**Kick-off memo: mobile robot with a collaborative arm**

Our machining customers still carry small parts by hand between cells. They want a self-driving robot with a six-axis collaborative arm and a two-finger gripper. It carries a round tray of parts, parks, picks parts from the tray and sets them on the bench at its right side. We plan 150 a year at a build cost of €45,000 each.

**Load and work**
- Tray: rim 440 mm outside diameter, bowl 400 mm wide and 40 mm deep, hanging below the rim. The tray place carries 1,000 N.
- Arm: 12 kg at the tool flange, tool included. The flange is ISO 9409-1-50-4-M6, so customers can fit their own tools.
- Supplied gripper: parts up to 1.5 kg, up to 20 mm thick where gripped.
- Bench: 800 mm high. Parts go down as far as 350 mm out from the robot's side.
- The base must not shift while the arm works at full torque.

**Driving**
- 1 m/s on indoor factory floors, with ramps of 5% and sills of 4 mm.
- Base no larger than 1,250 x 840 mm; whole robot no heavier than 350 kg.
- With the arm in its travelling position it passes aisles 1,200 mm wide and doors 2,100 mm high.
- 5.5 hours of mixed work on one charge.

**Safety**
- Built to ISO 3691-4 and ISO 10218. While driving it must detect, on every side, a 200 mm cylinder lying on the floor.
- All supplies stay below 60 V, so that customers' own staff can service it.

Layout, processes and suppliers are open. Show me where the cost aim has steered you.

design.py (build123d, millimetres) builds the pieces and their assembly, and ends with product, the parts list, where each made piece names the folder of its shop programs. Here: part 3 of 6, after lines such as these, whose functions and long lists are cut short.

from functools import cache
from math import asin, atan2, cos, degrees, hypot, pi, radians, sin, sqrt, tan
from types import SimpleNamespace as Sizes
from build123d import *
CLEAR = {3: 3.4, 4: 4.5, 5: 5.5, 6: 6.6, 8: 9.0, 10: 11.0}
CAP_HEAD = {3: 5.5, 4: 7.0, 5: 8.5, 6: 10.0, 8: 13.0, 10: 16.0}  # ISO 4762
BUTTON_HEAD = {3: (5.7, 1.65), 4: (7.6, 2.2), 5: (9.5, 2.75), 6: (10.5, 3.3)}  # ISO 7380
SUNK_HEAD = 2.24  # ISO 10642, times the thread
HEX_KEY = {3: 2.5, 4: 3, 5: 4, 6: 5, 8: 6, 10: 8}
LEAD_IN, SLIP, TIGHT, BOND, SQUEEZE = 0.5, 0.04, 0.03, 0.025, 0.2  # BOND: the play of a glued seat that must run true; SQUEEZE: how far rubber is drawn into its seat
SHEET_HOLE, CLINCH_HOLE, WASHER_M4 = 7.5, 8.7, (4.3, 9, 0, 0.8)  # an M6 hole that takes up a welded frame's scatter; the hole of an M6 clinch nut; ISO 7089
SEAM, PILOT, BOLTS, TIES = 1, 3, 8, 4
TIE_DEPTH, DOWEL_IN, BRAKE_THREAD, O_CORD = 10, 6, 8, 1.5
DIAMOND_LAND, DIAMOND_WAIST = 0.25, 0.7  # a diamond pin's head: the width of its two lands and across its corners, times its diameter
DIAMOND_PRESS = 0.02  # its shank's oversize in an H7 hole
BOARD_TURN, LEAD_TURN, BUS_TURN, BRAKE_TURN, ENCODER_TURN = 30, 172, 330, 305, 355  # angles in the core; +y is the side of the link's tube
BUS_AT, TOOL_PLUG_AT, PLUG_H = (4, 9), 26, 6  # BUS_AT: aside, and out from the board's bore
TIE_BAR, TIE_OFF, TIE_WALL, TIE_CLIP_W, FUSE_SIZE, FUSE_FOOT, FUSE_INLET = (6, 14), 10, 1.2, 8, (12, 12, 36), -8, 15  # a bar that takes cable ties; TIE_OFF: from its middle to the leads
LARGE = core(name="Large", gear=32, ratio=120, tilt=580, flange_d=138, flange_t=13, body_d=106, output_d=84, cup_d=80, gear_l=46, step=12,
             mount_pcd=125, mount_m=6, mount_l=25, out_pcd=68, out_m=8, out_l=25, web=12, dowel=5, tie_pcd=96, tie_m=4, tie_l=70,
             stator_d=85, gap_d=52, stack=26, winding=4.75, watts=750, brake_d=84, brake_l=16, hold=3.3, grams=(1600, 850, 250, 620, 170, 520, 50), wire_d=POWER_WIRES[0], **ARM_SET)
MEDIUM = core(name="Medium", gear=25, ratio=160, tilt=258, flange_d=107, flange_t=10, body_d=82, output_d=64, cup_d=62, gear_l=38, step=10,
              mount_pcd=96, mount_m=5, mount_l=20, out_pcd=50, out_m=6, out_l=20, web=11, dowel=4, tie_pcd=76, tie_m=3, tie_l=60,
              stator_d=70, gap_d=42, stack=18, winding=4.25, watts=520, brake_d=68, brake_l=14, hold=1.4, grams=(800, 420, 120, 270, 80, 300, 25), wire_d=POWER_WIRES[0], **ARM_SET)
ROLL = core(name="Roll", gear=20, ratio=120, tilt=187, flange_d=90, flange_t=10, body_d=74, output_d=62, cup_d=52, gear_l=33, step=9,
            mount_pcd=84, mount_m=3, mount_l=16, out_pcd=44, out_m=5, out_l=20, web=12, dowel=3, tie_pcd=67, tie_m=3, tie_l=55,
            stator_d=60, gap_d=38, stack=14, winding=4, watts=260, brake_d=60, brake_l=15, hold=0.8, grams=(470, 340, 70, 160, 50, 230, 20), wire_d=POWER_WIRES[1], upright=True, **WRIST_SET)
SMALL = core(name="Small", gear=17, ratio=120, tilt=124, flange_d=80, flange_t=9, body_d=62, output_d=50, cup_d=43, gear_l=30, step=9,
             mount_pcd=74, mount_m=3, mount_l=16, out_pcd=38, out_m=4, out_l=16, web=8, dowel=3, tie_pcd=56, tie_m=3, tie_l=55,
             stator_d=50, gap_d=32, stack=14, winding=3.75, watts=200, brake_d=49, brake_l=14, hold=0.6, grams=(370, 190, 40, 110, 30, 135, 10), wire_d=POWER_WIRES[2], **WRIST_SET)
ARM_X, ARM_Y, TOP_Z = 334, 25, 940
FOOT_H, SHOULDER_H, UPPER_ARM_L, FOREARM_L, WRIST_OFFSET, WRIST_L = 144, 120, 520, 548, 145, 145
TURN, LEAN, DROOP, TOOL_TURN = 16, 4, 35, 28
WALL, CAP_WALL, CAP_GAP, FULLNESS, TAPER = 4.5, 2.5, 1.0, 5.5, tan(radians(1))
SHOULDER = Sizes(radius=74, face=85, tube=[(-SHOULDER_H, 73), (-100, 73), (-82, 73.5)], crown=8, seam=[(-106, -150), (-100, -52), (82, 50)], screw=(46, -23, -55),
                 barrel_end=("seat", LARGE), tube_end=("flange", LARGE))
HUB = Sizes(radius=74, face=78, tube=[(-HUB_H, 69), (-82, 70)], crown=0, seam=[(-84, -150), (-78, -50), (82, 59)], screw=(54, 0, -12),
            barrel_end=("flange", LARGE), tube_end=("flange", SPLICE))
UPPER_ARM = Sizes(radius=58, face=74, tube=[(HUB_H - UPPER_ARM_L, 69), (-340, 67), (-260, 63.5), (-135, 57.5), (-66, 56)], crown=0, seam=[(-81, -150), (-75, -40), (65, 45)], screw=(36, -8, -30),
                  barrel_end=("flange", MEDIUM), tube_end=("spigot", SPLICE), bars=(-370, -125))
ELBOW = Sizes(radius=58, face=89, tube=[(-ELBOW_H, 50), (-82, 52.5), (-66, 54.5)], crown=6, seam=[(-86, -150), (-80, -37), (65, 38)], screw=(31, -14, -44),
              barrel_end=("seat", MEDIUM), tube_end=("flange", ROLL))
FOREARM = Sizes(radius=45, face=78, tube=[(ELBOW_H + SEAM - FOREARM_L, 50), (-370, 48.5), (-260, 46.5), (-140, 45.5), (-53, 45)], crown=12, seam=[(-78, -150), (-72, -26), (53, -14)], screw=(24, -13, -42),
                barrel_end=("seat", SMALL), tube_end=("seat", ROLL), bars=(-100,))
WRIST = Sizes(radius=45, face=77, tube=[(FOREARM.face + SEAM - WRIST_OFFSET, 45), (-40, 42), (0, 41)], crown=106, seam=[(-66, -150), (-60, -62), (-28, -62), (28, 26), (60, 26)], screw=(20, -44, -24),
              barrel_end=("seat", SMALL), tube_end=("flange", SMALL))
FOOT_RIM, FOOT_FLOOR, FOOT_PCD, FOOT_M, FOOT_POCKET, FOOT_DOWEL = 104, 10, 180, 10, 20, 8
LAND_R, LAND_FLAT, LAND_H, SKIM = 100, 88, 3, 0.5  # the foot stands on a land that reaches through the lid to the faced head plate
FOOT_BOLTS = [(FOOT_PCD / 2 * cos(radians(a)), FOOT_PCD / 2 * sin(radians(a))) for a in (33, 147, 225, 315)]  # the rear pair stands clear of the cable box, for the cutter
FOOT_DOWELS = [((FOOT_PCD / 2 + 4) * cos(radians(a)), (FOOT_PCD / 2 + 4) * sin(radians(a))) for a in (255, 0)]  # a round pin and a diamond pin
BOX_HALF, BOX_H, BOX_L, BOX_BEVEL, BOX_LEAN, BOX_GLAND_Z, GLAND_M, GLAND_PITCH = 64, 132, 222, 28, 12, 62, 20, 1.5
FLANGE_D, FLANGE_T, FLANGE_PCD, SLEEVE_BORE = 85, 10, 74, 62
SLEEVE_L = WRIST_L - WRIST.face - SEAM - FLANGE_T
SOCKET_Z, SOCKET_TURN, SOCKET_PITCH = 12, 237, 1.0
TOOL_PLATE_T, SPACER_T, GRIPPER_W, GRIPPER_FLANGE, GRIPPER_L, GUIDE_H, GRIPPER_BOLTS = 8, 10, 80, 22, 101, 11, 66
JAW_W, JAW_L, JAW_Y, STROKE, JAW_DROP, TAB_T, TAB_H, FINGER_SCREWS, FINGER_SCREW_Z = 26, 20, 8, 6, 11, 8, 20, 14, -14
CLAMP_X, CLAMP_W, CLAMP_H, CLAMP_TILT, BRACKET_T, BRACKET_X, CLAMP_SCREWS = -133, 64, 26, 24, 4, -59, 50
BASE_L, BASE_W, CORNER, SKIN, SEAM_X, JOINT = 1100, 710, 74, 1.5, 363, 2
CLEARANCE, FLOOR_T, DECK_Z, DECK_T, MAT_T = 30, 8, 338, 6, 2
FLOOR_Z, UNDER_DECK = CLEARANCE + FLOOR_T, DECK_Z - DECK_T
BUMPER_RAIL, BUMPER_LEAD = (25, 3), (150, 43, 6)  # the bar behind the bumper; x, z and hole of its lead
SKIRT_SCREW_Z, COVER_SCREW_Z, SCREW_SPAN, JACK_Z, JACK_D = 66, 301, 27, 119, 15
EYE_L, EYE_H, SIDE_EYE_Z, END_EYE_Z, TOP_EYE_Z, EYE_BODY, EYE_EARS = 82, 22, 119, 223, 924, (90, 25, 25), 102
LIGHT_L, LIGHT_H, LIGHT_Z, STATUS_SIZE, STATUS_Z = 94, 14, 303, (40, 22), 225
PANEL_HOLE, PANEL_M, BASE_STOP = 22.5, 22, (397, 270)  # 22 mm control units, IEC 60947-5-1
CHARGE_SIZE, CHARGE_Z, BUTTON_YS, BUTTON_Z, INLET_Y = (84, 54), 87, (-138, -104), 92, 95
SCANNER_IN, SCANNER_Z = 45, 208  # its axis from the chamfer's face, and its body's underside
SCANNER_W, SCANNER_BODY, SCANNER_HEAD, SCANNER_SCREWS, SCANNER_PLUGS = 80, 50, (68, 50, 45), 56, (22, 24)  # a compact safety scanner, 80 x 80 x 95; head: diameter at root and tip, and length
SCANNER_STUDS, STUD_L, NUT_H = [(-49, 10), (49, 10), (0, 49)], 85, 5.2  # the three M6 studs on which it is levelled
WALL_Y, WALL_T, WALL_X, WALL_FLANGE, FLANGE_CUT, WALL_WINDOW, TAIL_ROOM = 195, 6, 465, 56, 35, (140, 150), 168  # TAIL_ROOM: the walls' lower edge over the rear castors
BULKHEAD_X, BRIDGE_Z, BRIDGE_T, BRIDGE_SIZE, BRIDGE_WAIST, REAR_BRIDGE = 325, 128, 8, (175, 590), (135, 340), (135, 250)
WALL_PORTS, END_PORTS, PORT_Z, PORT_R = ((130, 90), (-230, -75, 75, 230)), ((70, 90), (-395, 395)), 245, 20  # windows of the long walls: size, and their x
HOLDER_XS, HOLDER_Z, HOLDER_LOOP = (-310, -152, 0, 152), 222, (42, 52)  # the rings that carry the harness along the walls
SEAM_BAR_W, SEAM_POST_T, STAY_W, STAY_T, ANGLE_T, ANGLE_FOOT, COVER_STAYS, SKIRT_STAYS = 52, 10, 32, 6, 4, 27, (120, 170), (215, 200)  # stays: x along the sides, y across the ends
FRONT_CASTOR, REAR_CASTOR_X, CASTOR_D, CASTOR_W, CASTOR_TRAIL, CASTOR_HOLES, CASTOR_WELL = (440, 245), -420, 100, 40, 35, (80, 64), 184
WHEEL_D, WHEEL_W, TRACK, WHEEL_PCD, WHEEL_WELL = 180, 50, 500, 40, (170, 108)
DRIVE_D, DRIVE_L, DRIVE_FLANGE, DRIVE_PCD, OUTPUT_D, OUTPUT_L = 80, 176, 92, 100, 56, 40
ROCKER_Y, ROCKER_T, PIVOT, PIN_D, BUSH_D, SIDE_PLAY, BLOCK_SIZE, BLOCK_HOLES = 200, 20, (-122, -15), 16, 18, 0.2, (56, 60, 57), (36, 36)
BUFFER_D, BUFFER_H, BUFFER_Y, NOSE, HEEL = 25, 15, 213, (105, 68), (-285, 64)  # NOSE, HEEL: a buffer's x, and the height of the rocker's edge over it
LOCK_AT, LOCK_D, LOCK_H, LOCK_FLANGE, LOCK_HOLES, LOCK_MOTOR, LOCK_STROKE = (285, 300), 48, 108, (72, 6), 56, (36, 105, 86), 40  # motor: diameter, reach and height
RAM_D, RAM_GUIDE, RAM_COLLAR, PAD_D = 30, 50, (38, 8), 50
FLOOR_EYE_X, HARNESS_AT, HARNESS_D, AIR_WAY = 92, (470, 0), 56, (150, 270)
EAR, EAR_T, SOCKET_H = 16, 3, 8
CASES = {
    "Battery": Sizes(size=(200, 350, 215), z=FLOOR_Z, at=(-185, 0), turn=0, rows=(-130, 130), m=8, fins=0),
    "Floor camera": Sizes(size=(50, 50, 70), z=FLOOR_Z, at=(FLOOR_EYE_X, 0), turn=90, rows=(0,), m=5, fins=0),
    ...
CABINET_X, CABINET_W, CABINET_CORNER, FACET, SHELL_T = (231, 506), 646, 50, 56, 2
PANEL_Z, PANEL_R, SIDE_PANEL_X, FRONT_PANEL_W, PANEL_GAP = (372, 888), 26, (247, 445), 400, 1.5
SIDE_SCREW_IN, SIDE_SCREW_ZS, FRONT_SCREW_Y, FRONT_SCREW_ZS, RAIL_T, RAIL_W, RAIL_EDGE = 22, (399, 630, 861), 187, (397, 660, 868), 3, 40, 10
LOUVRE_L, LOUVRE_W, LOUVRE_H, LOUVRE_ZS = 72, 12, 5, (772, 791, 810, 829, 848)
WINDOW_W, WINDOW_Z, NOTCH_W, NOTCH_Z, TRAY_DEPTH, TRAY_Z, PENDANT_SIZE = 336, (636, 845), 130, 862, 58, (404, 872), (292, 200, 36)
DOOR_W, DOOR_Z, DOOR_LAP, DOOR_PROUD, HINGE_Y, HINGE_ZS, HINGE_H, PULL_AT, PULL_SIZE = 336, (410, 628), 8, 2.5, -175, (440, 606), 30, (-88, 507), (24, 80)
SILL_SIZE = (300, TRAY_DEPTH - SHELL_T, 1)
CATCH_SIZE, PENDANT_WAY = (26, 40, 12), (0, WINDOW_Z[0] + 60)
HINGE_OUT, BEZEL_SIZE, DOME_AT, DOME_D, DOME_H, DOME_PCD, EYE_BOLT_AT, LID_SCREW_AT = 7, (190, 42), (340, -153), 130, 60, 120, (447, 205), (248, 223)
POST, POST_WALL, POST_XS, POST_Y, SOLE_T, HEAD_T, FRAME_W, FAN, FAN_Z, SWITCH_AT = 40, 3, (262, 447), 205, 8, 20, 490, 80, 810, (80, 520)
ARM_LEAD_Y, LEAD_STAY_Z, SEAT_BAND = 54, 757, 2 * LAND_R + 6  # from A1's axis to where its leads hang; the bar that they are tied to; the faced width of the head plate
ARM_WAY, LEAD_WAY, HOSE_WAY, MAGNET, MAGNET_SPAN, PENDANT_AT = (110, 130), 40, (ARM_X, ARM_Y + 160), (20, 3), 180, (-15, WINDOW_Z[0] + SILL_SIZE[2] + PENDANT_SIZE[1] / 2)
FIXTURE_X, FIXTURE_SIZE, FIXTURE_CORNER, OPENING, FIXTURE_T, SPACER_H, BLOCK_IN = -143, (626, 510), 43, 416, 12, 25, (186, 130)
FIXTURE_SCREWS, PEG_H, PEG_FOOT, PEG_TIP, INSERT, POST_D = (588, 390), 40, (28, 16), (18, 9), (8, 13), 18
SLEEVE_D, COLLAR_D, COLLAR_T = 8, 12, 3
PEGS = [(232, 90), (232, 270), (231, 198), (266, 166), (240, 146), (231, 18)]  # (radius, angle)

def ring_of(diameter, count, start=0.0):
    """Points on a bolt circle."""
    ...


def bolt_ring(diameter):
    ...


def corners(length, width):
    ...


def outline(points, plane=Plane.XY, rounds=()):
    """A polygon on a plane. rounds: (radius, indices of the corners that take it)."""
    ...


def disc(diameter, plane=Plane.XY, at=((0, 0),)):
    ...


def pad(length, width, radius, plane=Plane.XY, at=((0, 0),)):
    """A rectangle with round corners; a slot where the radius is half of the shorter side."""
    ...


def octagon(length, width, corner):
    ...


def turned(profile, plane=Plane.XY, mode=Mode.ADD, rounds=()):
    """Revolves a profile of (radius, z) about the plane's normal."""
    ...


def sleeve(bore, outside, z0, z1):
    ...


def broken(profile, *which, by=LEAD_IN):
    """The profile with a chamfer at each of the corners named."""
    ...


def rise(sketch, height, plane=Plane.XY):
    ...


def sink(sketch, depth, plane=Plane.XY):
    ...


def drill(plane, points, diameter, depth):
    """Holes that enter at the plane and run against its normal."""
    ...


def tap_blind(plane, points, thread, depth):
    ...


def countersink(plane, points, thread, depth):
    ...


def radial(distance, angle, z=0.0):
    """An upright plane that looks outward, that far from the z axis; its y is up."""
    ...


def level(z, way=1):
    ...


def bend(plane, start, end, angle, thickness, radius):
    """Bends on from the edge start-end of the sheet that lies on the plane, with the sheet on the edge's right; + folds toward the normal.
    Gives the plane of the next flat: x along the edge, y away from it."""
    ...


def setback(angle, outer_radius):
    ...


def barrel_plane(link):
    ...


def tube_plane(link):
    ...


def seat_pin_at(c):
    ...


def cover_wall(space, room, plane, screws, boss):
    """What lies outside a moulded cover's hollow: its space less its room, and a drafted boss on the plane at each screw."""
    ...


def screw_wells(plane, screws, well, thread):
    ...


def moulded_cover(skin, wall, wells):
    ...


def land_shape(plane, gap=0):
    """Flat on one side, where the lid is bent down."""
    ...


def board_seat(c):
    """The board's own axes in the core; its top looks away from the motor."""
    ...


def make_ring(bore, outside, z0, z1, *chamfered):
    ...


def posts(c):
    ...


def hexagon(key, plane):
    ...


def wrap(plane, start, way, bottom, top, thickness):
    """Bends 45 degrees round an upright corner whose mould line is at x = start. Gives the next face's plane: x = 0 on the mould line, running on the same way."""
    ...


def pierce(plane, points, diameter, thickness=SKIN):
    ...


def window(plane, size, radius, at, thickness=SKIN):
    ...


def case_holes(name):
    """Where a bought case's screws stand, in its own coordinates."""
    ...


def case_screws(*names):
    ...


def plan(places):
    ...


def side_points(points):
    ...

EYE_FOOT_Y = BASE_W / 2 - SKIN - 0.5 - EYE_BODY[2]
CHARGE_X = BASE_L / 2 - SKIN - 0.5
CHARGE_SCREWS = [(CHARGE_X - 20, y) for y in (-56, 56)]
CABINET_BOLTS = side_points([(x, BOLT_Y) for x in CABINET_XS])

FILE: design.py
def make_buffer():
    """Rubber on a disc with an M6 stud; z = 0 is the floor plate."""
    with BuildPart() as buffer:
        turned([(0, -FLOOR_T), (3, -FLOOR_T), (3, 0), (BUFFER_D / 2, 0), (BUFFER_D / 2, BUFFER_H), (0, BUFFER_H)])
    return buffer.part


def make_lock_case():
    """The ram's guide, with the worm gear above it and the motor to the rear; z = 0 is the floor plate."""
    guide, room, (motor, reach, height), (side, thickness) = RAM_D / 2 + 0.05, RAM_COLLAR[0] / 2 + 0.5, LOCK_MOTOR, LOCK_FLANGE
    top = RAM_GUIDE + LOCK_STROKE + RAM_COLLAR[1]
    with BuildPart() as case:
        rise(pad(side, side, 6), thickness)
        rise(disc(LOCK_D), LOCK_H)
        turned(broken(sleeve(0, motor, 0, reach), 2, by=2), radial(0, 180, height))
        turned([(0, 0), (guide, 0), (guide, RAM_GUIDE), (room, RAM_GUIDE), (room, top), (0, top)], mode=Mode.SUBTRACT)
        drill(level(thickness), corners(LOCK_HOLES, LOCK_HOLES), CLEAR[6], thickness)
    return case.part


def make_lock_ram():
    """Drawn in, with its pad in the floor plate's hole."""
    low, (collar, height) = RAM_GUIDE + LOCK_STROKE, RAM_COLLAR
    with BuildPart() as ram:
        turned([(0, -FLOOR_T), (PAD_D / 2, -FLOOR_T), (PAD_D / 2, -1), (RAM_D / 2, -1), (RAM_D / 2, low), (collar / 2, low), (collar / 2, low + height), (0, low + height)], rounds=[(2, [1])])
    return ram.part


def make_drive_case():
    """Motor, brake, encoder and planetary gear; z = 0 is the flange's face, the wheel lies toward +z."""
    bearing = OUTPUT_D / 2 + 0.05
    with BuildPart() as case:
        turned([(0, -DRIVE_L), (32, -DRIVE_L), (34, 24 - DRIVE_L), (38, 24 - DRIVE_L), (38, -58), (DRIVE_D / 2, -58), (DRIVE_D / 2, ROCKER_T + 1), (bearing, ROCKER_T + 1),
                (bearing, 8.05), (bearing + 4, 8.05), (bearing + 4, -8.05), (0, -8.05)])
        rise(pad(DRIVE_FLANGE, DRIVE_FLANGE, 10, level(-8)) - disc(DRIVE_D - 2, level(-8)), 8)
        drill(Plane.XY, ring_of(DRIVE_PCD, 4, 45), CLEAR[6], 8)
        rise(pad(28, 14, 3, level(-140), [(0, 42)]), 40)
    return case.part


def make_drive_output():
    with BuildPart() as output:
        turned([(0, -8), (OUTPUT_D / 2 + 4, -8), (OUTPUT_D / 2 + 4, 8), (OUTPUT_D / 2, 8), (OUTPUT_D / 2, OUTPUT_L), (12.5 - SLIP / 2, OUTPUT_L), (12.5 - SLIP / 2, OUTPUT_L + 4), (0, OUTPUT_L + 4)])
        drill(level(OUTPUT_L), ring_of(WHEEL_PCD, 6), 6, 14)
    return output.part


def make_wheel():
    """Polyurethane on an aluminium hub; z = 0 is its middle plane."""
    web, half, r = ROCKER_Y + OUTPUT_L - TRACK / 2, WHEEL_W / 2, WHEEL_D / 2
    with BuildPart() as wheel:
        turned([(12.5, web), (r - 24, web), (r - 22, -half), (r, -half), (r, half), (r - 22, half), (r - 24, web + 10), (12.5, web + 10)], rounds=[(4, [3, 4])])
        drill(level(web + 10), ring_of(WHEEL_PCD, 6), CLEAR[6], 10)
    return wheel.part


def make_castor_plate():
    """z = 0 is its mounting face."""
    with BuildPart() as plate:
        rise(pad(CASTOR_HOLES[0] + 20, CASTOR_HOLES[1] + 20, 8, level(-5)), 5)
        turned([(0, -5), (35, -5), (35, -17), (24.05, -17), (24.05, -14.05), (30.05, -14.05), (30.05, -7.95), (0, -7.95)])
        drill(Plane.XY, corners(*CASTOR_HOLES), CLEAR[8], 5)
    return plate.part


def make_castor_fork():
    axle = CASTOR_D / 2 - BRIDGE_Z
    cheek = [(30, -18), (-45, -18), (-CASTOR_TRAIL - 16, axle - 14), (-CASTOR_TRAIL + 16, axle - 14), (30, -34)]
    with BuildPart() as fork:
        extrude(outline(cheek, Plane.XZ, [(10, [2, 3])]), CASTOR_W / 2 + 4, both=True)
        sink(pad(200, CASTOR_W + 0.4, 0, level(-23)), CASTOR_D)
        turned([(0, -8), (30, -8), (30, -14), (24, -14), (24, -19), (0, -19)])
        extrude(disc(12, Plane.XZ, [(-CASTOR_TRAIL, axle)]), CASTOR_W / 2 + 4, both=True)
    return fork.part


def make_castor_wheel():
    with BuildPart() as wheel:
        turned(sleeve(12.1, CASTOR_D, -CASTOR_W / 2, CASTOR_W / 2), rounds=[(6, [1, 2])])
    return wheel.part


# ================================================================ bought electrics
def make_case(name):
    """A case on two ears, with a row of sockets at each end of its top, and on some cases fins between them."""
    case = CASES[name]
    length, width, height = case.size
    top = level(height)
    with BuildPart() as body:
        rise(pad(length + 2 * EAR, width, 3), EAR_T)
        rise(pad(length, width, 4), height)
        drill(level(EAR_T), case_holes(name), CLEAR[case.m], EAR_T)
        if case.fins:
            pitch = 0.6 * length / case.fins
            sink(pad(pitch / 2, width, 0, top, [((k - (case.fins - 1) / 2) * pitch, 0) for k in range(case.fins)]), 10)
        rise(pad(0.14 * length, 0.7 * width, 1, top, [(-0.4 * length, 0), (0.4 * length, 0)]), SOCKET_H)
    return body.part


def make_depth_camera():
    """z = 0 is its back, with the ears."""
    with BuildPart() as camera:
        rise(pad(EYE_EARS + 12, 14, 7), 3)
        rise(pad(*EYE_BODY[:2], 10), EYE_BODY[2])
        drill(level(3), [(way * EYE_EARS / 2, 0) for way in (-1, 1)], CLEAR[4], 3)
        drill(level(EYE_BODY[2]), [(x, 0) for x in (-24, 0, 12, 26)], 7, 0.6)
    return camera.part


def make_scanner():
    """Hangs head down, and scans 17 below its body; z = 0 is the body's underside. Its display looks to -y, its two sockets to +y."""
    root, tip, length = SCANNER_HEAD
    face, back = radial(SCANNER_W / 2, 270), radial(SCANNER_W / 2, 90)
    with BuildPart() as scanner:
        rise(pad(SCANNER_W, SCANNER_W, 6), SCANNER_BODY)
        turned([(0, 0), (root / 2, 0), (tip / 2, -length), (0, -length)], rounds=[(4, [2])])
        sink(pad(STATUS_SIZE[0] - 10, STATUS_SIZE[1] - 12, 2, face, [(0, STATUS_Z - SCANNER_Z)]), 1, face)
        rise(disc(12, back, [(way * SCANNER_PLUGS[0], SCANNER_PLUGS[1]) for way in (-1, 1)]), 6, back)
        drill(level(SCANNER_BODY), corners(SCANNER_SCREWS, SCANNER_SCREWS), 5, 8)
    return scanner.part


def make_charge_block():
    """x = 0 is its face, z = 0 the floor plate."""
    with BuildPart() as block:
        rise(pad(30, 130, 3, at=[(-20, 0)]), 4)
        rise(pad(35, CHARGE_SIZE[0] + 8, 0, at=[(-17.5, 0)]), CHARGE_Z - FLOOR_Z + CHARGE_SIZE[1] / 2 + 4)
        drill(level(4), [(x - CHARGE_X, y) for x, y in CHARGE_SCREWS], CLEAR[5], 4)
        sink(pad(CHARGE_SIZE[0] - 14, 14, 0, Plane.YZ, [(0, CHARGE_Z - FLOOR_Z + way * 13) for way in (-1, 1)]), 5, Plane.YZ)
    return block.part


def make_slab(length, width, height, radius=0):
    with BuildPart() as slab:
        rise(pad(length, width, radius), height)
    return slab.part


def make_light_strip():
    """z = 0 is the cover's inner face; the lens fills its window."""
    with BuildPart() as strip:
        rise(pad(LIGHT_L - 0.4, LIGHT_H - 0.4, 2), SKIN)
        rise(pad(LIGHT_L - 0.4, LIGHT_H + 8, 0, level(-5), [(0, -4)]), 5)
    return strip.part


def panel_unit(head, depth=34):
    """A 22 mm control unit; z = 0 is the face that it bears on."""
    with BuildPart() as unit:
        turned([(0, -depth), (10, -depth), (10, -14), (PANEL_M / 2, -14), (PANEL_M / 2, 0), *head, (0, head[-1][1])], rounds=[(1.5, [len(head) + 4])])
    return unit.part


def make_stop_button():
    return panel_unit([(13, 0), (13, 4), (10, 4), (10, 10), (14.5, 12), (14.5, 19), (12, 22)])


def make_push_button():
    return panel_unit([(12.5, 0), (12.5, 1.5), (9, 2), (9, 4)])


def make_charge_inlet():
    return panel_unit([(19, 0), (19, 3), (15, 3), (15, 14)])


def make_main_switch():
    return panel_unit([(24, 0), (24, 5), (15, 5), (13, 28)], 20)


def make_panel_nut():
    with BuildPart() as nut:
        with BuildSketch():
            RegularPolygon(13.5, 6, major_radius=False)
            Circle(PANEL_M / 2, mode=Mode.SUBTRACT)
        extrude(amount=4)
    return nut.part


def make_jack_plug():
    with BuildPart() as plug:
        turned([(0, -SEAM_POST_T), (5, -SEAM_POST_T), (5, 0), (JACK_D / 2, 0), (JACK_D / 2, 2.5), (0, 2.5)])
        hex_socket(2.5, 5, 2)
    return plug.part


# ================================================================ cabinet
FRONT_HALF, CABINET_CHAMFER, FLANK_L = CABINET_W / 2 - CABINET_CORNER, CABINET_CORNER * sqrt(2), CABINET_X[1] - CABINET_X[0] - CABINET_CORNER
FACET_Z, PANEL_H, PANEL_MID = TOP_Z - FACET / sqrt(2), PANEL_Z[1] - PANEL_Z[0], sum(PANEL_Z) / 2
SIDE_PANEL_W, SIDE_PANEL_MID = SIDE_PANEL_X[1] - SIDE_PANEL_X[0], sum(SIDE_PANEL_X) / 2
SOLE_Z, HEAD_Z = DECK_Z + SOLE_T, TOP_Z - SHELL_T - HEAD_T
FRAME_X = (CABINET_X[0] + 6, CABINET_X[1] - 6)
TOP_EYE_X = CABINET_X[1] - SHELL_T - 0.5 - EYE_BODY[2]
ARM_BOLTS, ARM_DOWELS = ([(ARM_X + x, ARM_Y + y) for x, y in points] for points in (FOOT_BOLTS, FOOT_DOWELS))
FLUTES, FLUTE_D = ring_of(DOME_PCD, 3, 15), 11
DOME_SCREWS = [(DOME_AT[0] + x, DOME_AT[1] + y) for x, y in FLUTES]
EYE_BOLTS, LID_SCREWS = side_points([EYE_BOLT_AT]), side_points([LID_SCREW_AT])


def make_cabinet_shell():
    """Front, chamfers and sides in one sheet; drawn like the base's covers."""
    t, low, top, eave = SHELL_T, DECK_Z + 0.5, TOP_Z - SHELL_T, FACET_Z - SHELL_T
    back, run = setback(45, 2 * t), (top - eave) * sqrt(2)
    gap = (PANEL_H + 2 * PANEL_GAP)
    with BuildPart() as shell:
        half = [(FRONT_HALF - back, low), (FRONT_HALF - back, eave), (FRONT_HALF - back - run, top)]
        rise(outline(half + [(-x, y) for x, y in half[::-1]]), t)
        window(Plane.XY, (FRONT_PANEL_W + 2 * PANEL_GAP, gap), 12 + PANEL_GAP, [(0, PANEL_MID)], t)
        window(Plane.XY, (EYE_L, EYE_H - 2), 6, [(0, TOP_EYE_Z)], t)
        for way in (-1, 1):
            corner = wrap(Plane.XY, way * FRONT_HALF, way, low, eave, t)
            rise(pad(CABINET_CHAMFER - 2 * back, eave - low, 0, corner, [(way * CABINET_CHAMFER / 2, (low + eave) / 2)]), t, corner)
            side = wrap(corner, way * CABINET_CHAMFER, way, low, eave, t)
            rise(outline([(way * x, y) for x, y in ((back, low), (FLANK_L, low), (FLANK_L, top), (back + run, top), (back, eave))], side), t, side)
            window(side, (SIDE_PANEL_W + 2 * PANEL_GAP, gap), PANEL_R + PANEL_GAP, [(way * (CABINET_X[1] - CABINET_CORNER - SIDE_PANEL_MID), PANEL_MID)], t)
    return shell.part


def make_cabinet_lid():
    """The top, with the back and the two facets for the stop buttons bent down from it. z = 0 is its underside."""
    t, half, cut = SHELL_T, CABINET_W / 2, CABINET_CORNER + FACET
    rear, shift, inner = CABINET_X[0] + 2 * t, setback(45, 2 * t) * sqrt(2), half - t - 0.2
    side = [(CABINET_X[1], half - cut - shift), (CABINET_X[1] - cut - shift, half), (rear, half)]
    top = level(t)
    with BuildPart() as lid:
        rise(outline(side + [(x, -y) for x, y in side[::-1]]), t)
        back = bend(Plane.XY, (rear, -inner), (rear, inner), -90, t, t)
        drop = TOP_Z - 2 * t - DECK_Z - 0.5
        rise(pad(2 * inner, drop, 0, back, [(inner, drop / 2)]), t, back)
        for way in (-1, 1):
            a, b = (Vector(x, way * y) for x, y in side[:2][::-way])
            along, slope = (b - a).normalized(), FACET - setback(45, 2 * t)
            width = (b - a).length - 6.6
            facet = bend(Plane.XY, a + along * 3.3, b - along * 3.3, -45, t, t)
            rise(outline([(0, 0), (width, 0), ((width + CABINET_CHAMFER) / 2, slope), ((width - CABINET_CHAMFER) / 2, slope)], facet), t, facet)
            pierce(facet, [(width / 2, FACET / 2 - setback(45, 2 * t))], PANEL_HOLE, t)
        sink(land_shape(top.shift_origin((ARM_X, ARM_Y, t)), 1), t)
        drill(top, [HOSE_WAY, DOME_AT], LEAD_WAY, t)
        drill(top, EYE_BOLTS, CLEAR[10], t)
        drill(top, DOME_SCREWS + LID_SCREWS, CLEAR[5], t)
    return lid.part


def make_head_plate(faced=True):
    """Carries the arm on a band that is faced after welding and left bare; the notch takes the upper camera."""
    half = [(TOP_EYE_X, 66), (FRAME_X[1] - 6, 66), (FRAME_X[1] - 6, 206), (FRAME_X[1] - 42, FRAME_W / 2), (FRAME_X[0], FRAME_W / 2)]
    top = level(HEAD_T)
    with BuildPart() as plate:
        rise(outline(half + [(x, -y) for x, y in half[::-1]], rounds=[(6, [0, 9])]), HEAD_T)
        sink(pad(*ARM_WAY, ARM_WAY[0] / 2, top, [(ARM_X, ARM_Y + (ARM_WAY[1] - ARM_WAY[0]) / 2)]), HEAD_T)
        drill(top, [HOSE_WAY, DOME_AT], LEAD_WAY, HEAD_T)
        drill(top, ARM_BOLTS + EYE_BOLTS, 10, HEAD_T)
        drill(top, ARM_DOWELS, FOOT_DOWEL, HEAD_T)
        drill(top, DOME_SCREWS, 4, HEAD_T)
        drill(top, LID_SCREWS, 5, HEAD_T)
        tap_blind(Plane((TOP_EYE_X, 0, TOP_EYE_Z - HEAD_Z), (0, 1, 0), (1, 0, 0)), [(way * EYE_EARS / 2, 0) for way in (-1, 1)], 4, 9)
        if faced:
            sink(pad(2 * FRAME_W, SEAT_BAND, 0, top, [(ARM_X, ARM_Y)]), SKIM)
    return plate.part


def make_sole_plate():
    top = level(SOLE_T)
    with BuildPart() as plate:
        rise(pad(FRAME_X[1] - FRAME_X[0], FRAME_W, 8, at=[(sum(FRAME_X) / 2, 0)]), SOLE_T)
        drill(top, CABINET_BOLTS, CLEAR[8], SOLE_T)
        drill(top, plan(case_screws("Arm controller")), 6, SOLE_T)
        sink(pad(80, HARNESS_D, HARNESS_D / 2, top, [(HARNESS_AT[0] + 12, 0)]), SOLE_T)
        sink(pad(*AIR_WAY, 20, top, [CASES["Arm controller"].at]), SOLE_T)
    return plate.part


def make_cabinet_post():
    with BuildPart() as post:
        rise(pad(POST, POST, 2 * POST_WALL), HEAD_Z - SOLE_Z)
        sink(pad(POST - 2 * POST_WALL, POST - 2 * POST_WALL, POST_WALL, level(HEAD_Z - SOLE_Z)), HEAD_Z - SOLE_Z)
    return post.part


def make_fan_plate():
    with BuildPart() as plate:
        rise(pad(POST_XS[1] - POST_XS[0] + 16, 130, 4), ANGLE_T)
        pierce(Plane.XY, [(0, 0)], FAN - 4, ANGLE_T)
        pierce(Plane.XY, corners(71.5, 71.5), 4, ANGLE_T)  # an 80 mm fan's holes
    return plate.part


def make_lead_stay():
    """Spans the cabinet under A1, and takes the ties of the arm's leads."""
    return make_slab(2 * POST_Y + POST, TIE_BAR[1], TIE_BAR[0])


def make_fan():
    with BuildPart() as fan:
        rise(pad(FAN, FAN, 5), 25)
        sink(disc(FAN - 4, level(25)) - disc(32, level(25)), 25)
        for angle in range(0, 360, 60):
            with Locations(Rot(0, 0, angle) * Pos(27, 0, 12) * Rot(35, 0, 0)):
                Box(24, 18, 1.5)
        drill(level(25), corners(71.5, 71.5), CLEAR[4], 25)
    return fan.part


def panel_rail(heights, width):
    with BuildPart() as rail:
        rise(pad(width, PANEL_H, 0, at=[(0, PANEL_MID)]), RAIL_T)
        pierce(Plane.XY, [(width / 2 - RAIL_EDGE, z) for z in heights], CLINCH_HOLE, RAIL_T)
    return rail.part


def make_side_rail():
    return panel_rail(SIDE_SCREW_ZS, RAIL_W)

def make_front_rail():
    return panel_rail(FRONT_SCREW_ZS, RAIL_W)


def make_side_panel():
    """z points outward; each louvre opens downward."""
    t, l, w, h = SKIN, LOUVRE_L / 2, LOUVRE_W / 2, LOUVRE_H

    def hood(z, drop):
        foot, ridge = [(-l, z - w, t - drop), (l, z - w, t - drop), (l, z + w, t - drop), (-l, z + w, t - drop)], [(h - l, z - w, t + h - drop), (l - h, z - w, t + h - drop)]
        sides = [foot, [foot[0], foot[1], ridge[1], ridge[0]], [foot[2], foot[3], ridge[0], ridge[1]], [foot[1], foot[2], ridge[1]], [foot[3], foot[0], ridge[0]]]
        return Solid(Shell([Face(Wire.make_polygon(side)) for side in sides])).fix()

    with BuildPart() as panel:
        rise(pad(SIDE_PANEL_W, PANEL_H, PANEL_R, at=[(0, PANEL_MID)]), t)
        add([hood(z, 0) for z in LOUVRE_ZS])
        add([hood(z, t) for z in LOUVRE_ZS], mode=Mode.SUBTRACT)
        pierce(Plane.XY, [(way * (SIDE_PANEL_W / 2 - SIDE_SCREW_IN), z) for way in (-1, 1) for z in SIDE_SCREW_ZS], SHEET_HOLE)
    return panel.part


def make_front_panel():
    t = SHELL_T
    half = [(WINDOW_W / 2, WINDOW_Z[0]), (WINDOW_W / 2, WINDOW_Z[1]), (NOTCH_W / 2 + 10, WINDOW_Z[1]), (NOTCH_W / 2 - 7, NOTCH_Z)]
    with BuildPart() as panel:
        rise(pad(FRONT_PANEL_W, PANEL_H, 12, at=[(0, PANEL_MID)]), t)
        sink(outline(half + [(-x, y) for x, y in half[::-1]], level(t), [(6, range(8))]), t)
        window(Plane.XY, (DOOR_W - 2 * DOOR_LAP, DOOR_Z[1] - DOOR_Z[0] - 2 * DOOR_LAP), 6, [(0, sum(DOOR_Z) / 2)], t)
        pierce(Plane.XY, [(way * FRONT_SCREW_Y, z) for way in (-1, 1) for z in FRONT_SCREW_ZS], SHEET_HOLE, t)
    return panel.part


def make_pendant_tray():
    """The recess behind the window and the door; z = 0 is its back."""
    t, half, height = SHELL_T, WINDOW_W / 2 + 2, TRAY_Z[1] - TRAY_Z[0]
    with BuildPart() as tray:
        rise(pad(2 * (half - t), height, 0, at=[(0, sum(TRAY_Z) / 2)]), t)
        for way in (-1, 1):
            side = bend(Plane.XY, *[(way * (half - t), z) for z in TRAY_Z[::-way]], 90, t, t)
            rise(pad(height, TRAY_DEPTH - 2 * t, 0, side, [(height / 2, TRAY_DEPTH / 2 - t)]), t, side)
        pierce(Plane.XY, [SWITCH_AT, PENDANT_WAY], PANEL_HOLE, t)
    return tray.part


def make_tray_shelf():
    with BuildPart() as shelf:
        half, depth = WINDOW_W / 2 + 2, TRAY_DEPTH - SHELL_T
        rise(outline([(-half, 0), (half, 0), (half, depth), (-half, depth)], rounds=[(3, [0, 1])]), SHELL_T)
    return shelf.part


def make_sill_mat():
    """The pendant stands on it."""
    return make_slab(*SILL_SIZE, 3)


def make_pendant():
    """z = 0 is its back."""
    length, width, height = PENDANT_SIZE
    with BuildPart() as pendant:
        rise(pad(length, width, 22), height)
        fillet(pendant.edges().group_by(Axis.Z)[-1], 6)
        sink(pad(length - 76, width - 44, 3, level(height), [(-14, 0)]), 1)
        rise(pad(16, 10, 3, level(height), [(length / 2 - 22, 14 * k - 62) for k in range(7)]), 1.5)
        drill(level(0, -1), [(way * MAGNET_SPAN / 2, 0) for way in (-1, 1)], MAGNET[0] + 0.1, MAGNET[1])
    return pendant.part


def make_pendant_magnet():
    with BuildPart() as magnet:
        rise(disc(MAGNET[0]), MAGNET[1])
    return magnet.part


def make_door():
    with BuildPart() as door:
        rise(pad(DOOR_W, DOOR_Z[1] - DOOR_Z[0], 3, at=[(0, sum(DOOR_Z) / 2)]), SHELL_T)
        window(Plane.XY, (PULL_SIZE[0] - 4, PULL_SIZE[1] - 4), 4, [PULL_AT], SHELL_T)
    return door.part


def make_door_pull():
    """z = 0 is the door's outer face."""
    with BuildPart() as pull:
        rise(pad(*PULL_SIZE, 6), 2.5)
        rise(pad(PULL_SIZE[0] - 4.2, PULL_SIZE[1] - 4.2, 4, level(-14)), 14)
        rise(pad(PULL_SIZE[0] - 3, 12, 0, level(-SHELL_T - 2)), 2)  # barbs
        sink(pad(PULL_SIZE[0] - 10, 30, 3, level(2.5), [(0, -16)]), 8)
    return pull.part


def make_door_catch():
    """A magnet in its holder; x = 0 lies on the tray's side, z = 0 on the shut door."""
    length, width, height = CATCH_SIZE
    with BuildPart() as catch:
        rise(pad(length, width, 0, level(-height - 7), [(-length / 2, 0)]), height)
        rise(pad(12, width - 10, 1, level(-7), [(6 - length, 0)]), 7)
    return catch.part


def make_hinge_leaf():
    """The fixed half, with the pin along z; the panel lies at x = -HINGE_OUT."""
    with BuildPart() as leaf:
        rise(outline([(-HINGE_OUT, -4), (4, -4), (4, 4), (-HINGE_OUT, 4)], level(-HINGE_H / 2), [(3.9, [1, 2])]), HINGE_H)
        sink(pad(14, 10, 0, level(7.1), [(1, 0)]), 14.2)
        rise(disc(3, level(-8)), 16)
    return leaf.part


def make_hinge_knuckle():
    with BuildPart() as knuckle:
        rise(disc(8, level(-7)), 14)
        rise(pad(2, 16, 0, level(-7), [(DOOR_PROUD + SHELL_T + 1 - HINGE_OUT, 8)]), 14)
        drill(level(7), [(0, 0)], 3.1, 14)
    return knuckle.part


def make_camera_bezel():
    with BuildPart() as bezel:
        rise(pad(*BEZEL_SIZE, 3), SKIN)
        window(Plane.XY, (EYE_L - 8, EYE_H), 6, [(0, TOP_EYE_Z - TOP_Z + BEZEL_SIZE[1] / 2)])
    return bezel.part


def dome_body(inset=0.0):
    r, top = DOME_D / 2 - inset, DOME_H - inset
    with BuildPart() as body:
        turned([(0, 0), (r, 0), (r - TAPER * top, top), (0, top)], rounds=[(11 - inset, [2])])
    return body.part


def make_dome():
    """Covers the radio; its screws stand in three flutes."""
    space = make_slab(2 * DOME_D, 2 * DOME_D, 2 * DOME_H)
    return moulded_cover(dome_body(), cover_wall(space, dome_body(CAP_WALL), Plane.XY, FLUTES, FLUTE_D + 2 * CAP_WALL), screw_wells(Plane.XY, FLUTES, FLUTE_D, 4))


def make_radio():
    with BuildPart() as radio:
        turned([(0, 0), (42, 0), (42, 22), (30, 40), (0, 40)])
    return radio.part


def make_eye_bolt():
    """DIN 580 M10."""
    with BuildPart() as bolt:
        turned([(0, -17), (5, -17), (5, 0), (12.5, 0), (11, 8), (0, 8)])
        with Locations((0, 0, 23)):
            Torus(17.5, 5, rotation=(90, 0, 0))
    return bolt.part


# ================================================================ fixture
FIXTURE_H = 2 * FIXTURE_T + SPACER_H
PEG_POINTS = [(r * cos(radians(a)), r * sin(radians(a))) for r, a in PEGS]


def fixture_plate(lower):
    top = level(FIXTURE_T)
    with BuildPart() as plate:
        rise(outline(octagon(*FIXTURE_SIZE, FIXTURE_CORNER)), FIXTURE_T)
        drill(top, [(0, 0)], OPENING, FIXTURE_T)
        drill(top, corners(*FIXTURE_SCREWS), SLEEVE_D + 0.5, FIXTURE_T)
        if lower:
            countersink(level(0, -1), [(x, -y) for x, y in PEG_POINTS], 6, FIXTURE_T)
        else:
            drill(top, PEG_POINTS, CLEAR[6], FIXTURE_T)
    return plate.part


def make_fixture_base():
    return fixture_plate(True)


def make_fixture_top():
    return fixture_plate(False)


def make_fixture_block():
    """One corner between the plates; turned over, it fits the others."""
    (a, b), (x, y) = (v / 2 for v in FIXTURE_SIZE), BLOCK_IN
    with BuildPart() as block:
        rise(outline([(a, y), (a, b - FIXTURE_CORNER), (a - FIXTURE_CORNER, b), (x, b), (x, b - 30), (a - 30, y)]), SPACER_H)
        drill(level(SPACER_H), [corners(*FIXTURE_SCREWS)[-1]], SLEEVE_D + 0.5, SPACER_H)
    return block.part


def make_fixture_post():
    return make_ring(CLEAR[6], POST_D, 0, SPACER_H)


def make_fixture_sleeve():
    """Takes the screw's pull down to the deck, so that the acetal under its collar doesn't creep."""
    with BuildPart() as tube:
        turned([(3.1, -MAT_T), (SLEEVE_D / 2, -MAT_T), (SLEEVE_D / 2, FIXTURE_H), (COLLAR_D / 2, FIXTURE_H), (COLLAR_D / 2, FIXTURE_H + COLLAR_T), (3.1, FIXTURE_H + COLLAR_T)])
    return tube.part


def make_peg():
    """Guides the tray in; its broad face looks to the opening."""
    with BuildPart() as peg:
        loft([pad(*PEG_FOOT[::-1], 3), pad(*PEG_TIP[::-1], 3, level(PEG_H))])
        drill(level(0, -1), [(0, 0)], INSERT[0], INSERT[1] + 1.5)
    return peg.part


def make_peg_insert():
    return make_ring(6, INSERT[0] + 0.04, 0, INSERT[1], 2)


# ================================================================ standard parts
def hex_socket(top, key, depth):
    sink(hexagon(key, level(top)), depth)


@cache
def make_screw(standard, m, length):
    shank = [(0, -length), (m / 2 - 0.3, -length), (m / 2, 0.3 - length)]
    with BuildPart() as screw:
        if standard == "ISO4762":
            turned(shank + [(m / 2, 0), (CAP_HEAD[m] / 2, 0), (CAP_HEAD[m] / 2, 0.9 * m), (CAP_HEAD[m] / 2 - 0.1 * m, m), (0, m)])
            hex_socket(m, HEX_KEY[m], 0.55 * m)
        elif standard == "ISO7380":
            d, h = BUTTON_HEAD[m]
            turned(shank + [(m / 2, 0), (d / 2, 0), (d / 2, 0.15 * h), (0.45 * d, 0.4 * h), (0.25 * d, h), (0, h)])
            hex_socket(h, HEX_KEY[m] - 1, 0.6 * h)
        else:
            turned(shank + [(m / 2, (1 - SUNK_HEAD) * m / 2), (SUNK_HEAD * m / 2, 0), (0, 0)])
            hex_socket(0, HEX_KEY[m] - 1, 0.4 * m)
    return screw.part


def make_lock_nut():
    """ISO 7040 M8."""
    with BuildPart() as nut:
        with BuildSketch():
            RegularPolygon(6.5, 6, major_radius=False)
        extrude(amount=6.8)
        turned([(0, 6.8), (6.1, 6.8), (5.2, 9.2), (0, 9.2)])
        drill(level(9.2), [(0, 0)], 8, 9.2)
    return nut.part


def make_stud_nut():
    """ISO 4032 M6."""
    with BuildPart() as nut:
        rise(hexagon(10, Plane.XY), NUT_H)
        drill(level(NUT_H), [(0, 0)], 6, NUT_H)
    return nut.part


def make_clinch_nut():
    with BuildPart() as nut:
        turned([(3, -0.9), ((CLINCH_HOLE + TIGHT) / 2, -0.9), ((CLINCH_HOLE + TIGHT) / 2, 0), (5.5, 0), (5.5, 4), (3, 4)])
    return nut.part


def make_dowel(diameter, length):
    with BuildPart() as dowel:
        turned(broken(sleeve(0, diameter, 0, length), 1, 2, by=0.1 * diameter))
    return dowel.part


def make_diamond_pin(diameter, length):
    """A round shank, and a head that bears on two lands toward y: it is relieved toward x, where the pilot or round pin that it works with lies."""
    r, shank, land, waist, half = (diameter - SLIP) / 2, (diameter + DIAMOND_PRESS) / 2, DIAMOND_LAND * diameter / 2, DIAMOND_WAIST * diameter / 2, length / 2
    edge = sqrt(r ** 2 - land ** 2)
    relief = [(land, diameter), (land, edge), (waist, 0), (land, -edge), (land, -diameter), (diameter, -diameter), (diameter, diameter)]
    with BuildPart() as pin:
        turned(broken([(0, 0), (shank, 0), (shank, half), (r, half), (r, length), (0, length)], 1, 4, by=0.1 * diameter))
        for way in (-1, 1):
            sink(outline([(way * x, way * y) for x, y in relief], level(length)), half)
    return pin.part


# ================================================================ where the copies stand
def outward(distance, angle, z=0.0):
    return radial(distance, angle, z).location


def inward(distance, angle):
    return outward(distance, angle) * Rot(0, 180, 0)


def spots(place, points, z=0.0, over=False):
    """Places at points of a place's xy plane; over turns them upside down."""
    return [place * Location((x, y, z), (180 * over, 0, 0)) for x, y in points]


def output_frame(link_place, plane):
    """The core's frame, as it turns with the link that is bolted to its output."""
    return link_place * plane.location * Pos(0, 0, SEAM) * Rot(180, 0, 0)


HERE, HALF_TURN = Location(), Rot(0, 0, 180)
ENDS, SIDES = (HERE, HALF_TURN), (270, 90)

AT_FOOT = Pos(ARM_X, ARM_Y, HEAD_Z + HEAD_T - SKIM + LAND_H)
AT_SHOULDER = AT_FOOT * Location((0, 0, FOOT_H + SEAM + SHOULDER_H), (0, 0, TURN))
UPRIGHT = AT_SHOULDER * Rot(0, -LEAN, 0)
AT_HUB = UPRIGHT * Location((0, SHOULDER.face + SEAM + HUB.face, 0), (180, 0, 0))
AT_UPPER_ARM = UPRIGHT * Location((0, SHOULDER.face + SEAM + HUB.face, UPPER_ARM_L), (0, 0, 180))
ELBOW_BEND, WRIST_BEND = 90 + DROOP - LEAN, 90 - DROOP
AT_ELBOW = UPRIGHT * Location((0, 0, UPPER_ARM_L), (0, 180 - ELBOW_BEND, 0))
AT_FOREARM = AT_ELBOW * Location((0, 0, -FOREARM_L), (0, 180, 0))
AT_WRIST = AT_FOREARM * Location((0, WRIST_OFFSET, 0), (0, 180 - WRIST_BEND, 0)) * Rot(-90, 0, 0)
AT_TOOL = Location((AT_WRIST * Pos(0, WRIST_L, 0)).position, (0, 0, TOOL_TURN))
AT_GRIPPER = AT_TOOL * Pos(0, 0, -TOOL_PLATE_T - SPACER_T)
AT_JAWS = [AT_GRIPPER * side * Pos(0, JAW_Y, -GRIPPER_L - GUIDE_H) for side in ENDS]
AT_SPLICE = AT_HUB * tube_plane(HUB).location * Rot(180, 0, 0)
AT_SOCKET = AT_TOOL * outward(FLANGE_D / 2 + 0.6, SOCKET_TURN, FLANGE_T + SOCKET_Z)
AT_CLAMP = AT_TOOL * Pos(CLAMP_X, 0, BRACKET_T)
AT_GLAND = AT_FOOT * outward(BOX_L, 90, BOX_GLAND_Z)

# Rated torque is the lower of the reducer's mean limit and motor torque x ratio x 0.7 to 0.8; the peak is within the reducer's repeated peak.
# case: the core's frame on the body that houses it; output: the same frame on the body that it turns. way: -1 where the housing is the outer link.
# grip: the end of the cable tube at which the leads are gripped. At the other they pass a plain bush and run on to a tie, so that they twist over a long length and no plug feels it.
AXES = [
    Sizes(name="A1", core=LARGE, housing="chassis", driven="shoulder", way=1, seat="Foot-1", web="Shoulder-1", grip="web",
          case=AT_FOOT * Pos(0, 0, FOOT_H), output=output_frame(AT_SHOULDER, tube_plane(SHOULDER)), limit=175, posed=TURN - 90, torque=(280, 400), speed=120),
    Sizes(name="A2", core=LARGE, housing="shoulder", driven="upper arm", way=1, seat="Shoulder-1", web="Arm hub-1", grip="board",
          case=AT_SHOULDER * barrel_plane(SHOULDER).location, output=output_frame(AT_HUB, barrel_plane(HUB)), limit=130, posed=-LEAN, torque=(280, 400), speed=120),
    Sizes(name="A3", core=MEDIUM, housing="elbow", driven="upper arm", way=-1, seat="Elbow-1", web="Upper arm-1", grip="board",
          case=AT_ELBOW * barrel_plane(ELBOW).location, output=output_frame(AT_UPPER_ARM, barrel_plane(UPPER_ARM)), limit=150, posed=ELBOW_BEND, torque=(140, 229), speed=150),
    Sizes(name="A4", core=ROLL, housing="forearm", driven="elbow", way=-1, seat="Forearm-1", web="Elbow-1", grip="web",
          case=AT_FOREARM * tube_plane(FOREARM).location, output=output_frame(AT_ELBOW, tube_plane(ELBOW)), limit=180, posed=0, torque=(60, 100), speed=180),
    Sizes(name="A5", core=SMALL, housing="forearm", driven="wrist", way=1, seat="Forearm-1", web="Wrist-1", grip="web",
          case=AT_FOREARM * barrel_plane(FOREARM).location, output=output_frame(AT_WRIST, tube_plane(WRIST)), limit=120, posed=-WRIST_BEND, torque=(45, 70), speed=180),
    Sizes(name="A6", core=SMALL, housing="wrist", driven="tool", way=1, seat="Wrist-1", web="Tool sleeve-1", grip="board",
          case=AT_WRIST * barrel_plane(WRIST).location, output=output_frame(AT_TOOL, level(FLANGE_T + SLEEVE_L)), limit=180, posed=0, torque=(45, 70), speed=180),
]
CAPS = {"Shoulder": (SHOULDER, AT_SHOULDER), "Hub": (HUB, AT_HUB), "Upper arm": (UPPER_ARM, AT_UPPER_ARM), "Elbow": (ELBOW, AT_ELBOW), "Forearm": (FOREARM, AT_FOREARM), "Wrist": (WRIST, AT_WRIST)}

# Straps: link, z on it, width, the eye's centre and the hose's heading there.
STRAPS = {"Upper arm strap": (UPPER_ARM, -106, 50, (-68, -50, -88), (0.12, 0.04, 1)), "Forearm strap": (FOREARM, -302, 30, (5, -76, -302), (0.12, 0, 1)), "Wrist strap": (FOREARM, -170, 30, (22, -72, -172), (0.36, 0, 1))}
GUARDS = [("forearm", (-47, -154, 1522), (-1, -0.1, 0)), ("forearm", (-253, -137, 1518), (-1, 0.2, -0.15)), ("wrist", (-348, -72, 1422), (0.3, 0.5, -0.8))]


def board_places(c):
    """Where the drive board's sockets stand in the core: z is up from the board, y the way that a side-entry socket looks."""
    outer, inner = lambda angle: Location((0, 0, c.back_z), (0, 0, angle - 90)) * Rot(0, 180, 0), lambda angle: Location((0, 0, c.board_z), (0, 0, angle - 90))
    (x, y), aside, out = c.power_at, BUS_AT[0], BUS_AT[1] + c.tip_d / 2
    return {"power in": outer(90) * Pos(x, y, 0), "power out": outer(90) * Pos(-x, y, 0), "motor": inner(BOARD_TURN + 90) * Pos(*c.motor_at, 0),
            "bus rim": outer(BUS_TURN) * Location((aside, out, 0), (0, 0, 90)), "bus hub": outer(BUS_TURN) * Location((-aside, out, 0), (0, 0, 90)), "tool": outer(BUS_TURN) * Location((0, TOOL_PLUG_AT, 0), (0, 0, 180)),
            "brake": inner(BRAKE_TURN) * Pos(0, c.post_r, 0), "encoder": inner(ENCODER_TURN) * Pos(0, c.board_d / 2 - 6, 0)}


def core_places(axis):
    """The copies of one core, by piece. The last board hands its 48 V on by the tool's plug."""
    c, case, output = axis.core, axis.case, axis.output
    bearings, sockets = [case * Pos(0, 0, z) for z in (c.front_z, c.bearing_z)], {name: case * place for name, place in board_places(c).items()}
    power = [sockets["power in"], sockets["power out"]]
    plugs, linings = power[:1] if axis is AXES[-1] else power, ("web grip", "board bush") if axis.grip == "web" else ("cable bush", "board grip")
    fixed = ["reducer case", "motor carrier", "stator", "rear flange", "shaft seal", "wave washer", "brake", "encoder head", "input shaft", "rotor", "wave generator", "brake hub", "brake disc", "motor ring"]
    return {**{name: [case] for name in fixed}, **{name: [output] for name in ("reducer output", "cable tube", "output ring", "V-ring")}, "inner ring": bearings, "outer ring": bearings,
            "tip inner ring": [output * Pos(0, 0, c.head_z)], "tip outer ring": [case * Pos(0, 0, c.head_z)],
            "O-ring": [case * Pos(0, 0, c.gear_z + 0.6)], "drive board": [case * board_seat(c)], "dowel": spots(output, [(c.out_pcd / 2, 0)], SEAM + PILOT - DOWEL_IN),
            "power socket": power, "power plug": plugs, "return plug": plugs, "motor socket": [sockets["motor"]], "motor plug": [sockets["motor"]],
            "seat dowel": spots(case, [seat_pin_at(c)], c.seat_z - DOWEL_IN), "lead sleeve": spots(case, [c.lead_at], c.rear_z),
            linings[0]: [case * Pos(0, 0, SEAM + PILOT + c.web)], linings[1]: [case * Location((0, 0, c.back_z), (0, 180, 0))],
            "tie screw": spots(case, ring_of(c.tie_pcd, TIES, 45), c.rear_z - c.ear_t, True), "board screw": spots(case, posts(c), c.back_z, True),
            "mount screw": spots(case, bolt_ring(c.mount_pcd), c.flange_z), "output screw": spots(output, bolt_ring(c.out_pcd), SEAM + PILOT + c.web)}


def across(y, way, x=0.0, z=WHEEL_D / 2):
    """A place on the side way of the base, y from its middle, whose z looks outward."""
    return Location((x, way * y, z), (-90 * way, 0, 0))


PIVOT_Z = WHEEL_D / 2 + PIVOT[1]
AT_CORNER = Location(((BASE_L - CORNER) / 2, (CORNER - BASE_W) / 2, 0), (0, 0, 45))  # the scanner's chamfer; y points inward
AT_SCANNERS = [end * AT_CORNER * Pos(0, SCANNER_IN, SCANNER_Z) for end in ENDS]
AT_CHAMFERS = [end * Location(((BASE_L - CORNER) / 2, way * (BASE_W - CORNER) / 2, 0), (0, 0, 0)) * outward(0, 45 * way) for end in ENDS for way in (-1, 1)]
AT_SEAMS = [outward(BASE_W / 2, side) * Pos(way * SEAM_X, 0, 0) for side in SIDES for way in (-1, 1)]
AT_COVERS = [outward(size / 2, angle) for size, angles in ((BASE_W, SIDES), (BASE_L, (0, 180))) for angle in angles]
AT_FACETS = [Location((CABINET_X[1] - CABINET_CORNER / 2, way * (CABINET_W - CABINET_CORNER) / 2, FACET_Z)) * outward(0, 45 * way) * Rot(-45, 0, 0) * Pos(0, FACET / 2, 0) for way in (-1, 1)]
AT_SIDE_PANELS = [Pos(SIDE_PANEL_MID, 0, 0) * outward(CABINET_W / 2 - SHELL_T, side) for side in SIDES]
AT_FRONT_PANEL = outward(CABINET_X[1] - SHELL_T, 0)
AT_TRAY = AT_FRONT_PANEL * Pos(0, 0, -TRAY_DEPTH)
AT_DOOR = outward(CABINET_X[1] + DOOR_PROUD, 0)
AT_FANS = [Pos(sum(POST_XS) / 2, 0, 0) * outward(POST_Y + POST / 2, side, FAN_Z) for side in SIDES]
AT_EYES = [*(outward(EYE_FOOT_Y, side, SIDE_EYE_Z) for side in SIDES), *(outward(CHARGE_X - EYE_BODY[2], end, END_EYE_Z) for end in (0, 180)), outward(TOP_EYE_X, 0, TOP_EYE_Z)]
AT_STOPS = [*(end * Location((-BASE_STOP[0], -BASE_W / 2, BASE_STOP[1]), (90, 0, 0)) for end in ENDS[::-1]), *AT_FACETS]
AT_SKIRT_UNITS = spots(outward(BASE_L / 2, 0), [(y, BUTTON_Z) for y in (*BUTTON_YS, INLET_Y)])
AT_SWITCH = AT_TRAY * Pos(*SWITCH_AT, SHELL_T)
AT_PENDANT = AT_TRAY * Pos(*PENDANT_AT, SHELL_T)
AT_FIXTURE = Pos(FIXTURE_X, 0, DECK_Z + MAT_T)
AT_HOLDERS = [Pos(x, 0, 0) * outward(WALL_Y, side, HOLDER_Z) for side in SIDES for x in HOLDER_XS]
AT_LEAD_STAY = Location((ARM_X - TIE_OFF, ARM_Y, LEAD_STAY_Z), (0, 0, -90))  # like the bars in the links: x along it, y across
AT_FOREARM_BAR = AT_FOREARM * Pos(0, -TIE_OFF, FOREARM.bars[0])
WAYS = (-1, 1)  # right, left
AT_FINGER_SCREWS = [jaw * Location((way * FINGER_SCREWS / 2, JAW_L - 7, FINGER_SCREW_Z - JAW_DROP), (-90, 0, 0)) for jaw in AT_JAWS for way in WAYS]


def stays(x, y):
    """Places on the inner face of the covers, z outward: two on each side and two on each end."""
    return [outward(size / 2 - SKIN, angle) * Pos(way * along, 0, 0) for size, angles, along in ((BASE_W, SIDES, x), (BASE_L, (0, 180), y)) for angle in angles for way in WAYS]


def on_bar(bar, x, side):
    """The place of a tie, on that side of a bar."""
    return bar * Location((x, side * TIE_OFF, 0), (0, 0, 90 - 90 * side))


def panel_screws(side, front):
    """Places at the screws of the side panels and the front panel, so far outside the rails."""
    sides = [p for place in AT_SIDE_PANELS for p in spots(place, [(way * (SIDE_PANEL_W / 2 - SIDE_SCREW_IN), z) for way in WAYS for z in SIDE_SCREW_ZS], side)]
    return sides + spots(AT_FRONT_PANEL, [(way * FRONT_SCREW_Y, z) for way in WAYS for z in FRONT_SCREW_ZS], front)


def rails(place, screw_x):
    shift = -screw_x - RAIL_W / 2 + RAIL_EDGE
    return [place * Pos(shift, 0, -RAIL_T), place * Rot(0, 180, 0) * Pos(shift, 0, 0)]


PLACES = {
    "Floor plate": [Pos(0, 0, CLEARANCE)],
    "Right wall": [outward(WALL_Y - WALL_T, 270)],
    "Left wall": [outward(WALL_Y - WALL_T, 90)],
    "Bulkhead": [outward(BULKHEAD_X - WALL_T, end, FLOOR_Z) for end in (0, 180)],
    "Front bridge": [Pos(0, 0, BRIDGE_Z)],
    "Rear bridge": [HALF_TURN * Pos(0, 0, BRIDGE_Z + BRIDGE_T - WALL_T)],
    "Bumper rail": [inward(BASE_L / 2 - SKIN + BUMPER_RAIL[1], end) for end in (0, 180)],
    "Wall edging": [outward(WALL_Y, side, PORT_Z) * Pos(way * WALL_PORTS[1][-1], 0, 0) for side, way in zip(SIDES, (1, -1))],
